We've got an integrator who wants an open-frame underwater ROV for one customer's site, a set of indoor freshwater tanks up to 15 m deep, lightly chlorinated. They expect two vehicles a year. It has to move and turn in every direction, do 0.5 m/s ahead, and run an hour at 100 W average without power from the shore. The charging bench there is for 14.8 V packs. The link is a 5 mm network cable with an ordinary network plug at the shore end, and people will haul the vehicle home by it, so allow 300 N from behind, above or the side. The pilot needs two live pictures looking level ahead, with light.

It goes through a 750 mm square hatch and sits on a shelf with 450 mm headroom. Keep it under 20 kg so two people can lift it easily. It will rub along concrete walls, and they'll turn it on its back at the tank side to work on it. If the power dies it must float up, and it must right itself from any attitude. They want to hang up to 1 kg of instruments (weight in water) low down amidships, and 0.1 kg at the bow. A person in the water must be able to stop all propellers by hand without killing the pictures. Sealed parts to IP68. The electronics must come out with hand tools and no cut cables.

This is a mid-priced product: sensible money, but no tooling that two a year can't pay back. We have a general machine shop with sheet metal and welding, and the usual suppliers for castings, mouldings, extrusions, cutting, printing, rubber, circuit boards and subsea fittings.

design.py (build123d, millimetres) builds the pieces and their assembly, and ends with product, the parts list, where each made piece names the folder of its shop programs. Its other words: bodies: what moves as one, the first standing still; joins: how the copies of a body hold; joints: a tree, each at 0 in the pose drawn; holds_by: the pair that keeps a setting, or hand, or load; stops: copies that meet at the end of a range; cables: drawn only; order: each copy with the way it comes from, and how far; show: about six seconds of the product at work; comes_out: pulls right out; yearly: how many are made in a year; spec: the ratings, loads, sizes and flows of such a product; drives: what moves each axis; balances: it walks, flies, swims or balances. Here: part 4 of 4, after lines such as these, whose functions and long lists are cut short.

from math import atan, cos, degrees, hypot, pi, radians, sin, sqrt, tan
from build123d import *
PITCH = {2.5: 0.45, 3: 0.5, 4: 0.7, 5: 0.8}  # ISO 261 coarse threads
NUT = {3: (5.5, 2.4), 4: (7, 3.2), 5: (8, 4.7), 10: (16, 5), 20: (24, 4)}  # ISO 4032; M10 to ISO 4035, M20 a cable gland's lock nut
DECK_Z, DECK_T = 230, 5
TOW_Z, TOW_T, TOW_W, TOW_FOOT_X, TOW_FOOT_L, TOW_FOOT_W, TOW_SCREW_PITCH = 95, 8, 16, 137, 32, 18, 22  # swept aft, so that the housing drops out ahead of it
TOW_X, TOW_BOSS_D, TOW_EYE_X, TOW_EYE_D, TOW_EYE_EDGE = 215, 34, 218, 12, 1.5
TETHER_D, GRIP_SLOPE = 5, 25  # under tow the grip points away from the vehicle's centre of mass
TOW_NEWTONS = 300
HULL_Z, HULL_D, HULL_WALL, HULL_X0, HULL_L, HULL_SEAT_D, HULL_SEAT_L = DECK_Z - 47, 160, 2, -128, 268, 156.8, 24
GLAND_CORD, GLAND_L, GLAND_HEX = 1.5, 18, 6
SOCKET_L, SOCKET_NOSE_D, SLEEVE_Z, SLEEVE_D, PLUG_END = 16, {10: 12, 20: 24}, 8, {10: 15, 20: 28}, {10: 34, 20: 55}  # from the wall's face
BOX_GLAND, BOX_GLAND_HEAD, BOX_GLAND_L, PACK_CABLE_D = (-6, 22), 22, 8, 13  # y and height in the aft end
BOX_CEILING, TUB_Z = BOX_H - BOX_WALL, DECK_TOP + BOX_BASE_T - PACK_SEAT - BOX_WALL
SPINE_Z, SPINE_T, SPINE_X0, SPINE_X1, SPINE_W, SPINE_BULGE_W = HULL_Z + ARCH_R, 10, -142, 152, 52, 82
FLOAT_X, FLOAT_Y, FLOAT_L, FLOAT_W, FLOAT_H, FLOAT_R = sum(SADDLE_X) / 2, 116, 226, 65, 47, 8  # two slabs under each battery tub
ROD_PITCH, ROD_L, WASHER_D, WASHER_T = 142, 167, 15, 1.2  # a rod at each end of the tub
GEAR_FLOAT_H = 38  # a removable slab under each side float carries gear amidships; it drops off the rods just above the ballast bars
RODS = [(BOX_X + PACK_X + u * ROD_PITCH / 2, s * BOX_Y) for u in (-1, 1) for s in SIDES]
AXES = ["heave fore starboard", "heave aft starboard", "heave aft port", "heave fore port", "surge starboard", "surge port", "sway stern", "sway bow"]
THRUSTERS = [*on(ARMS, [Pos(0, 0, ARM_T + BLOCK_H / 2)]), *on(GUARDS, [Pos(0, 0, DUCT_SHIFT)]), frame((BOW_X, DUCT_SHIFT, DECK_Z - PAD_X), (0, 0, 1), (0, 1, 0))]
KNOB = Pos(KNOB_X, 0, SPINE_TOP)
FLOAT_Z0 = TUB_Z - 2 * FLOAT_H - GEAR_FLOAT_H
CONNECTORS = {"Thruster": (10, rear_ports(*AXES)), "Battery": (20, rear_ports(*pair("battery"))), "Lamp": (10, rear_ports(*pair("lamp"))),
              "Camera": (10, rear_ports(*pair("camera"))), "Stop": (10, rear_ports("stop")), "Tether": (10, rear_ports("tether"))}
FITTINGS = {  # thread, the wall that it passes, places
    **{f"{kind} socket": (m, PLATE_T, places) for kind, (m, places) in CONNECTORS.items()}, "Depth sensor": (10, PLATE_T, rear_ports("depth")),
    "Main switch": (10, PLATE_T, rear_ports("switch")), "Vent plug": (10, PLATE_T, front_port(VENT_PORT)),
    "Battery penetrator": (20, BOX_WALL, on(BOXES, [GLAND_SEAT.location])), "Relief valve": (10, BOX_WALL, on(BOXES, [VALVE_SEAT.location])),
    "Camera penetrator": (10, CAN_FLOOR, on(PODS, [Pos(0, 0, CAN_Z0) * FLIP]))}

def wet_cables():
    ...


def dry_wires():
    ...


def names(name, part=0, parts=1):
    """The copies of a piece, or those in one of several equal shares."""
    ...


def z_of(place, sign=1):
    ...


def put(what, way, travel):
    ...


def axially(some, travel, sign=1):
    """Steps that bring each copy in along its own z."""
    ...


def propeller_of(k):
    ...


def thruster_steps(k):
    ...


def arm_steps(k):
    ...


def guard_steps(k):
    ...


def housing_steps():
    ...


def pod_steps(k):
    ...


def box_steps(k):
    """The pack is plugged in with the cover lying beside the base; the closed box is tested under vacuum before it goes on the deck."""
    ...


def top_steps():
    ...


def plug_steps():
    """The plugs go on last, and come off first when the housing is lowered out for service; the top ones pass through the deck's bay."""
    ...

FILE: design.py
def frame_steps():
    stacks = [step for name in ("Insulating strip", "Trim weight", "Trim shim") for copy in names(name) for step in put(copy, BELOW, 30)]
    return [{"put": ["Deck-1"]}, *put(names("Grommet"), ABOVE, 15), *put(names("Arm dowel"), ABOVE, 15), *put(names("Saddle"), BELOW, 60), *axially(names("Deck screw"), 20),
            *put("Side plate-1", STARBOARD, 20), *put("Side plate-2", PORT, 20), *axially(names("Side screw"), 20),
            *axially(names("Anode"), 20), *axially(names("Anode screw"), 20),
            *put("@guard 1", STARBOARD, 20), *put("@guard 2", PORT, 20), *axially(names("Stem screw"), 20),
            *put("@guard 3", ASTERN, 30), *axially(names("Foot screw"), 20),
            *(step for n in range(1, 5) for step in put(f"@arm {n}", ABOVE, 70)), *axially(names("Arm screw, thread lock"), 20),
            *put("@box 1", ABOVE, 50), *put("@box 2", ABOVE, 50), *axially(names("Base screw"), 20),
            *put("@thruster 8", BELOW, 30), *axially(names("Bow pad screw, thread lock"), 20), *put("Hook brace-1", AHEAD, 60), *axially(names("Brace screw"), 20),
            *put([*names("Cap float"), "Bow float-1"], ABOVE, 30), *put(names("Stern float"), BELOW, 70), *axially(names("Cap washer"), 25), *axially(names("Cap screw"), 70),
            *put("Tow bar-1", ASTERN, 40), *axially(names("Tow screw, thread lock"), 20),
            *put("@cradle 1", ABOVE, 70), *put("@cradle 2", ABOVE, 70), *axially(names("Cradle screw"), 20),
            *put("@spine", ABOVE, 45), *axially(names("Spine screw"), 20), *put(["Boom rod-1", *names("Boom stay")], AHEAD, 210),
            *put("Bow hook-1", AHEAD, 40), *axially(names("Hook screw"), 25), *axially([*names("Rod screw"), *names("Hook set screw")], 15),
            *axially(names("Float rod"), 20, -1), *put(names("Lock nut"), BELOW, DECK_Z),
            *put(["Side float-1", "Side float-3"], BELOW, TUB_Z), *put(["Side float-2", "Side float-4"], BELOW, TUB_Z - FLOAT_H),
            *put(names("Gear float"), BELOW, FLOAT_Z0 + GEAR_FLOAT_H),
            *put(names("Float washer"), BELOW, FLOAT_Z0), *put(names("Float nut"), BELOW, FLOAT_Z0),
            *put("@housing", BELOW, SPINE_Z), *put(names("Strap"), BELOW, HULL_Z), *axially(names("Strap screw"), 25),
            *axially(names("Shoulder washer"), 10), *stacks, *axially(names("Weight screw"), 70), *axially(names("Weight nut"), 15),
            *plug_steps(), {"put": ["Cable grip-1"], "in_place": "tied"}, *put("@knob", ABOVE, 25), *put("Shore plug-1", ABOVE, 20)]


ABOVE, BELOW, AHEAD, ASTERN, STARBOARD, PORT = (0, 0, 1), (0, 0, -1), (-1, 0, 0), (1, 0, 0), (0, 1, 0), (0, -1, 0)

# ================================================================ the product
GOLD, BLACK, BRIGHT, NYLON, FOAM = "#b08a2e anodised aluminium", "#16161a anodised aluminium", "aluminium", "#1b1b1f plastic", "#24272c plastic"
RED_PAINT = "#a8281e paint"
ALU, POM, STEEL = "aluminium 6061-T6", "acetal (POM)", "stainless steel 316"


def made(name, material, finish, **more):
    return {name: {"folder": name.lower().replace(" ", "_"), "material": material, "finish": finish, **more}}


def stainless(size, *called):
    return {name: {"bought": size, "material": STEEL, "finish": "stainless steel"} for name in called}


def unit(name, what, grams, finish, **more):
    return {name: {"bought": what, "grams": grams, "finish": finish, **more}}


def nitrile(name, size):
    return {name: {"bought": size, "material": "rubber NBR", "finish": "black rubber"}}


def thread(male, d, pitch, z0, z1):
    return {"male": male, "d": d, "pitch": pitch, "from": [0, 0, z0], "to": [0, 0, z1]}


def bulkhead(name, what, grams, *more, length=GLAND_L, finish=RED_PAINT):
    m = FITTINGS[name][0]
    return unit(name, what, grams, finish, material=ALU, threads=[thread(True, m, 1.5, 0, -length), *more])


def connector(kind, rating, cable_d, grams):
    m = CONNECTORS[kind][0]
    sleeve_thread = SOCKET_NOSE_D[m], 1, SOCKET_L, SLEEVE_Z
    return {**bulkhead(f"{kind} socket", f"keyed subsea bulkhead socket M{m}, {rating}", grams, thread(True, *sleeve_thread)),
            **unit(f"{kind} plug", f"keyed subsea plug with locking sleeve, {rating}, moulded onto a {cable_d} mm cable", grams, "black plastic",
                   material=ALU, threads=[thread(False, *sleeve_thread)])}


ROD_THREADS = [{"male": False, "d": 5, "pitch": PITCH[5], "from": [x, y, DECK_T], "to": [x, y, 0]} for x, y in RODS]
FULL_SPEED = 3600 * 6  # degrees a second


def run(dive=0, ahead=0, sidestep=0, swing=0):
    """Propeller angles after so many turns for each of the vehicle's moves; a right-hand propeller pulls when its angle falls."""
    turns = [dive] * 4 + [ahead + swing, ahead - swing, swing + sidestep, swing - sidestep]
    return {axis: -360 * n * (-1) ** k for k, (axis, n) in enumerate(zip(AXES, turns))}


product = {
    "name": "Open-frame underwater ROV with eight thrusters",
    "yearly": 2,
    "pieces": {
        **made("Duct", "PA12", NYLON), **made("Outlet grille", "PA12", NYLON), **made("Nose cone", "PA12", NYLON), **made("Right propeller", "PA12", NYLON), **made("Left propeller", "PA12", NYLON),
        **made("Bearing tube", ALU, BLACK), **made("Rotor base", ALU, BLACK), **made("Collar", ALU, BLACK), **made("Shaft", STEEL, "stainless steel"),
        **made("Arm", ALU, GOLD), **made("Thruster block", ALU, GOLD), **made("Post", "HDPE", NYLON),
        **made("Side hoop", POM, NYLON), **made("Stern hoop", POM, NYLON), **made("Guard bar", ALU, BLACK), **made("Tow bar", ALU, BLACK),
        **made("Bridge", POM, NYLON),
        **made("Deck", ALU, BLACK, threads=ROD_THREADS), **made("Side plate", ALU, BLACK), **made("Saddle", ALU, BLACK), **made("Strap", ALU, BLACK),
        **made("Housing tube", ALU, BLACK), **made("Front plate", ALU, BLACK), **made("Rear plate", ALU, BLACK),
        **made("Heat sink", "aluminium 6063-T6", BRIGHT), **made("Clamp bar", ALU, BRIGHT), **made("Thermal pad", "silicone", "#7f9cc0 plastic"),
        **made("Tray", "acrylic", "white plastic"), **made("Tray disc", "acrylic", "white plastic"),

        **made("Power board", "FR4", "#1d6b3a plastic"), **made("Thrust board", "FR4", "#1d6b3a plastic"), **made("Control board", "FR4", "#1d6b3a plastic"),
        **made("Box cover", ALU, GOLD), **made("Box base", ALU, GOLD), **made("Pack liner", "PA12", NYLON), **made("Cushion", "foam", FOAM),
        **made("Bezel", ALU, GOLD), **made("Camera can", ALU, GOLD), **made("Camera spacer", "PA12", NYLON),
        **made("Starboard cradle", "PA12", NYLON), **made("Port cradle", "PA12", NYLON),
        **made("Spine", "ASA", NYLON), **made("Boom yoke", ALU, BRIGHT), **made("Boom heel", ALU, BRIGHT), **made("Bow hook", POM, NYLON), **made("Hook brace", POM, NYLON),
        **made("Boom rod", ALU, BRIGHT), **made("Boom stay", ALU, BRIGHT), **made("Guard plate", ALU, "#8d9a9c anodised aluminium"), **made("Stop knob", "ASA", "#e9e6c4 plastic"),
        # The floats are rigid closed-cell polyurethane of 100 kg/m3, not a foam that gives
        **made("Side float", "foam", FOAM), **made("Gear float", "foam", FOAM), **made("Top float", "foam", FOAM), **made("Bow float", "foam", FOAM), **made("Stern float", "foam", FOAM),
        **made("Cap float", "foam", "#232b31 plastic"),
        **made("Trim weight", STEEL, "stainless steel"), **made("Trim shim", STEEL, "stainless steel"), **made("Insulating strip", POM, NYLON),
        **unit("Motor stator", "potted stator 29 x 16 of a sensorless brushless outrunner motor, 14.8 V 17 A, 3600 rpm", 58, "#2c6b4a plastic"),
        **unit("Motor rotor", "coated rotor ring with 12 arc magnets for a 29 x 16 brushless outrunner motor", 38, "blackened steel"),
        **unit("Bush", "flanged polymer plain bearing 5 x 7 x 6", 0.3, "#d8d2b0 plastic", material=POM),
        **connector("Thruster", "3 pins of 25 A", 6, 11), **connector("Battery", "4 pins of 50 A, two to a pole", PACK_CABLE_D, 52), **connector("Lamp", "4 pins of 5 A", 4, 11),
        **connector("Camera", "6 pins for USB 2.0", 5, 11), **connector("Stop", "5 pins of 2 A", 3, 11), **connector("Tether", "8 pins for Ethernet", TETHER_D, 11),
        **bulkhead("Battery penetrator", "cable penetrator M20 with a compression seal for 12.5 to 13.5 mm cable, anodised", 32, length=BOX_GLAND_L),
        **bulkhead("Camera penetrator", "cable penetrator M10 with a compression seal for 4.5 to 5.5 mm cable, anodised", 10),
        **bulkhead("Relief valve", "pressure relief valve M10, opens at 0.7 bar, with vacuum test port", 9, length=BOX_GLAND_L, finish=BLACK),
        **bulkhead("Vent plug", "vent and vacuum test plug M10, anodised", 10),
        **bulkhead("Main switch", "sealed rotary switch 5 A 26 V, M10 bulkhead", 14),
        **bulkhead("Depth sensor", "depth and temperature sensor 30 bar, I2C at 3.3 V, 5 V supply, M10 bulkhead", 12),
        **unit("Speed controller", "reversing sensorless brushless speed controller ESC 7-26 V 30 A", 16, "#1f4f9a plastic"),
        **unit("Computer", "single-board computer Raspberry Pi 4, 5 V 3 A, with heat sink", 52, "#1d7a3a plastic"),
        **unit("Contactor", "DC contactor 100 A, maxi relay with board terminals, coil 12-16 V 2 W", 46, "black plastic"),
        **unit("Inertial unit", "inertial unit with compass, 9 axes, I2C, 5 V", 4, "#5a2d82 plastic"),
        **unit("Leak probe", "sponge leak probe", 1, "#d9c04a plastic"),
        **unit("Battery", "lithium polymer battery 14.8 V 4.2 Ah 30 C with balancing protection board and thermistor", 390, "#2b4fa0 plastic"),
        **unit("Fuse", "bolt-down MIDI fuse 100 A 32 V in a covered holder with two M5 studs", 42, "black plastic"),
        **unit("Pack plug", "keyed anti-spark battery plug and socket, 2 pins of 110 A", 24, "black plastic"),
        **unit("Dome", "acrylic dome port 50 mm with flange", 22, "#2a3438 clear", material="acrylic"),
        **unit("Camera", "USB camera module 25 x 25 with M12 lens, 5 V 1 W", 13, "black plastic"),
        **unit("Lamp", "sealed subsea LED lamp 30 x 50, 10-20 V 8 W, dimmable", 60, "#2a3a3c paint"),
        **unit("Reed switch", "potted reed switch 6 x 25, changeover, 0.25 A", 2, "black plastic"),
        **unit("Shore plug", "sealed RJ45 network plug, moulded onto the cable", 9, "black plastic"),
        **unit("Cable grip", "single-eye lace-up cable grip of aramid braid for 4 to 6 mm cable, working load 500 N", 5, "black plastic", material="PA6"),
        **unit("Anode", "zinc bar anode 50 x 13 x 6 with two holes", 25, "zinc", material="zinc"),
        **unit("Shoulder washer", "insulating nylon shoulder washer M5, 12 x 6.7 x 5", 0.2, "black plastic", material="PA6"),
        **unit("Board spacer", "nylon spacer 5 x 2.7 x 5", 0.1, "white plastic", material="PA6"),
        **unit("Plate spacer", "nylon spacer 8 x 4.3 x 12", 0.5, "black plastic", material="PA6"),
        **nitrile("Housing O-ring", "ORING 152x2.5"), **nitrile("Fitting O-ring", "ORING 12x1.5"), **nitrile("Large O-ring", "ORING 22x1.5"),
        **nitrile("Dome O-ring", "ORING 56x2"), **nitrile("Knob O-ring", "ORING 14x2"), **nitrile("Box O-ring", "O-ring 129 x 2 NBR, laid in its groove"),
        **nitrile("Grommet", "push-in grommet 16 x 20 for a 5 mm panel"),
        "Stop magnet": {"bought": "MAGNET 10x10"}, "Pad insert": {"bought": "INSERT M3x5"}, "Cradle insert": {"bought": "INSERT M4x6"},
        "Fitting nut": {"bought": "ISO4035 M10", "material": ALU, "finish": RED_PAINT},
        **unit("Large nut", "cable gland lock nut M20 x 1.5, 24 across flats, anodised", 2, RED_PAINT, material=ALU, threads=[thread(False, 20, 1.5, 0, NUT[20][1])]),
        **stainless("ISO2338 3x10", "Arm dowel"), **stainless("ISO2338 4x20", "Housing dowel"),
        **stainless("ISO4026 M3x4", "Collar screw, thread lock"), **stainless("ISO4026 M3x16", "Extraction screw"),
        **stainless("ISO4026 M4x5", "Rod screw"), **stainless("ISO4026 M4x8", "Hook set screw"),
        **stainless("ISO4762 M2.5x12", "Board screw"), **stainless("TAPPING 2.2x6.5", "Camera screw"),
        **stainless("ISO7380 M3x8", "Housing screw"), **stainless("ISO7380 M3x12", "Bezel screw"), **stainless("ISO4762 M3x8", "Sink screw", "Cover screw", "Fuse screw, thread lock"),
        **stainless("ISO4762 M3x10", "Propeller screw, thread lock", "Grille screw, thread lock", "Bow pad screw, thread lock", "Tray screw"), **stainless("DIN137 M3", "Tray washer"),
        **stainless("ISO4762 M3x16", "Motor screw, thread lock", "Heave pad screw, thread lock", "Guard pad screw, thread lock"), **stainless("ISO4762 M3x20", "Cone screw, thread lock", "Pinch screw"),
        **stainless("ISO4762 M3x30", "Clamp screw"), **stainless("ISO10511 M3", "Clamp nut", "Pinch nut"),
        **stainless("ISO7380 M4x10", "Cradle screw", "Anode screw"), **stainless("ISO7380 M4x12", "Arm screw, thread lock", "Side screw", "Tow screw, thread lock"),
        **stainless("ISO7380 M4x16", "Stem screw", "Foot screw", "Spine screw", "Yoke screw", "Brace screw"),
        **stainless("ISO7380 M4x20", "Hoop screw", "Hook screw"), **stainless("ISO7380 M4x25", "Post screw, thread lock", "Plate screw"),
        **stainless("ISO4762 M4x16", "Block screw, thread lock"), **stainless("ISO4762 M4x20", "Strap screw"), **stainless("ISO4762 M4x50", "Cap screw"),
        **stainless("ISO10642 M4x12", "Deck screw"), **stainless("ISO10642 M4x10", "Base screw"),
        **stainless(f"ROD M5x{ROD_L}", "Float rod"), **stainless("ISO4017 M5x65", "Weight screw"),
        **stainless("ISO4032 M5", "Lock nut"), **stainless("ISO7040 M5", "Float nut", "Weight nut"),
        **stainless("large washer ISO 7093 M5", "Float washer"), **stainless("large washer ISO 7093 M4", "Cap washer"),
    },
    "bodies": {"frame": ["Deck-1"],
               **{f"{axis} rotor": [propeller_of(k), *(copy for name in ("Rotor base", "Motor rotor", "Shaft", "Collar", "Collar screw, thread lock", "Propeller screw, thread lock")
                                                       for copy in names(name, k, 8))] for k, axis in enumerate(AXES)},
               "knob": ["Stop knob-1", "Knob O-ring-1", "Stop magnet-1"]},
    "joins": [*([copy, f"{host}-{k + 1}", how] for k in range(8) for name, host, how in (
                  ("Bush", "Bearing tube", "press"), ("Motor stator", "Bearing tube", "glue"), ("Shaft", "Rotor base", "press"),
                  ("Motor rotor", "Rotor base", "press"), ("Pad insert", "Duct", "press")) for copy in names(name, k, 8)),
              *([copy, cradle, how] for k, cradle in enumerate(("Starboard cradle-1", "Port cradle-1")) for name, how in (
                  ("Cradle insert", "press"), ("Camera can", "clamp"), ("Lamp", "clamp")) for copy in names(name, k, 2)),
              *([f"{a}-{n}", f"{b}-{n}", "glue"] for n in (1, 2) for a, b in (("Cushion", "Box cover"), ("Pack plug", "Box cover"), ("Camera spacer", "Camera can"))),
              *([f"Contactor-{n}", f"Thrust board-{n}", "solder"] for n in (1, 2)), *([dowel, "Deck-1", "press"] for dowel in names("Arm dowel")),
              *([strap, "Housing tube-1", "clamp"] for strap in names("Strap")), ["Housing dowel-1", "Spine-1", "press"], ["Cable grip-1", "Tow bar-1", "linked"],
              ["Tray disc-1", "Tray-1", "glue"], ["Inertial unit-1", "Tray disc-1", "glue"], ["Leak probe-1", "Tray disc-1", "glue"],
              ["Top float-1", "Spine-1", "glue"], ["Stop magnet-1", "Stop knob-1", "glue"], ["Reed switch-1", "Spine-1", "glue"]],
    "joints": [*({"name": axis, "type": "hinge", "on": "frame", "moves": f"{axis} rotor", "at": list(place.position), "axis": z_of(place)}
                 for axis, place in zip(AXES, THRUSTERS)),
               {"name": "stop", "type": "slide", "on": "frame", "moves": "knob", "at": list(KNOB.position), "axis": [0, 0, 1], "range": [0, 40],
                "comes_out": True, "holds_by": ["Knob O-ring-1", "Spine-1"]}],
    "stops": [{"joint": "stop", "at": 0, "between": ["Stop knob-1", "Spine-1"]}],
    "drives": [{"joint": axis, "by": [f"Motor stator-{n}", f"Motor rotor-{n}"], "rated": 0.4, "peak": 0.5, "speed": FULL_SPEED} for n, axis in enumerate(AXES, 1)],
    "balances": True,
    # Rails
    #   Packs, 14.8 V: two of 4.2 Ah that are never joined, each giving 71 A (87 A for seconds) through a 110 A plug and a 100 A fuse.
    #     From there a 13 mm cable of 4 x 6 mm2, two cores and two 50 A pins to a pole, runs to the M5 (plus) and M4 (minus) studs of its own thrust board.
    #     A pack is charged in its closed box, through its unplugged lead.
    #   Thrust, 14.8 V, two rails of 68 A (84 A for seconds), each for two heave thrusters, a surge and a sway thruster:
    #     shunt, 100 A contactor, then a 25 A fuse and an XT60 socket for each motor's 17 A (21 A at its peak). A rail is precharged before its contactor closes.
    #   Lamps and coils, 14.8 V, 1.4 A: from both packs, each through a 5 A fuse and a diode, then the main switch, which comes out with the rear plate and the rack.
    #   Logic, 5 V, 3 A: step-down converter on the power board, behind the same diodes and switch; it runs on while either pack does.
    # Loads and inputs
    #   Each motor: its own 30 A speed controller, three 1.5 mm2 phases in a 6 mm cable; pulses from the control board. No brakes or encoders.
    #   Stop knob: its magnet holds a changeover reed switch over, which feeds coils and precharge; pulled out, the reed shorts that gate and cuts both thrust rails.
    #   Control board: switches the coils' other end, so the pilot can cut the thrust too; it reads the knob, and each rail's current and voltage, which shows a welded contact.
    #   Lamps: power board, 4 mm cables, dimmed by the control board. Cameras: computer's USB, 5 mm cables. Tether: computer's network socket.
    #   Inertial unit: control board's 5 V I2C bus. Depth sensor: the same bus, through a level shifter to 3.3 V. Leak probe: control board's analogue input, which works the sounder.
    "cables": [*wet_cables(), *dry_wires()],
    # Stainless screws go into wet aluminium with a jointing paste.
    "order": [*(step for k in range(8) for step in thruster_steps(k)), *(step for k in range(4) for step in arm_steps(k)),
              *(step for k in range(3) for step in guard_steps(k)), *housing_steps(), *pod_steps(0), *pod_steps(1), *box_steps(0), *box_steps(1),
              *top_steps(), *frame_steps()],
    "show": [{"light": True, "seconds": 0.5},
             {"move": run(dive=4), "seconds": 1.2, "steady": True},
             {"move": run(dive=5, ahead=4), "seconds": 1.2, "steady": True},
             {"move": run(dive=6, ahead=4, sidestep=4), "seconds": 1.2, "steady": True},
             {"move": run(dive=7, ahead=4, sidestep=4, swing=3), "seconds": 1.2, "steady": True},
             {"move": run(dive=3, ahead=4, sidestep=4, swing=3), "seconds": 1.2, "steady": True}],
    "spec": {"grams": 14000, "volts": 14.8, "watts": 100, "run_hours": 1, "ip": 68, "depth_m": 15,
             "loads": [{"on": "Tow bar-1", "newtons": TOW_NEWTONS, "way": list(way), "at": [TOW_EYE_X + TOW_EYE_D / 2, 0, TOW_Z]} for way in (ASTERN, ABOVE, STARBOARD)]},
}
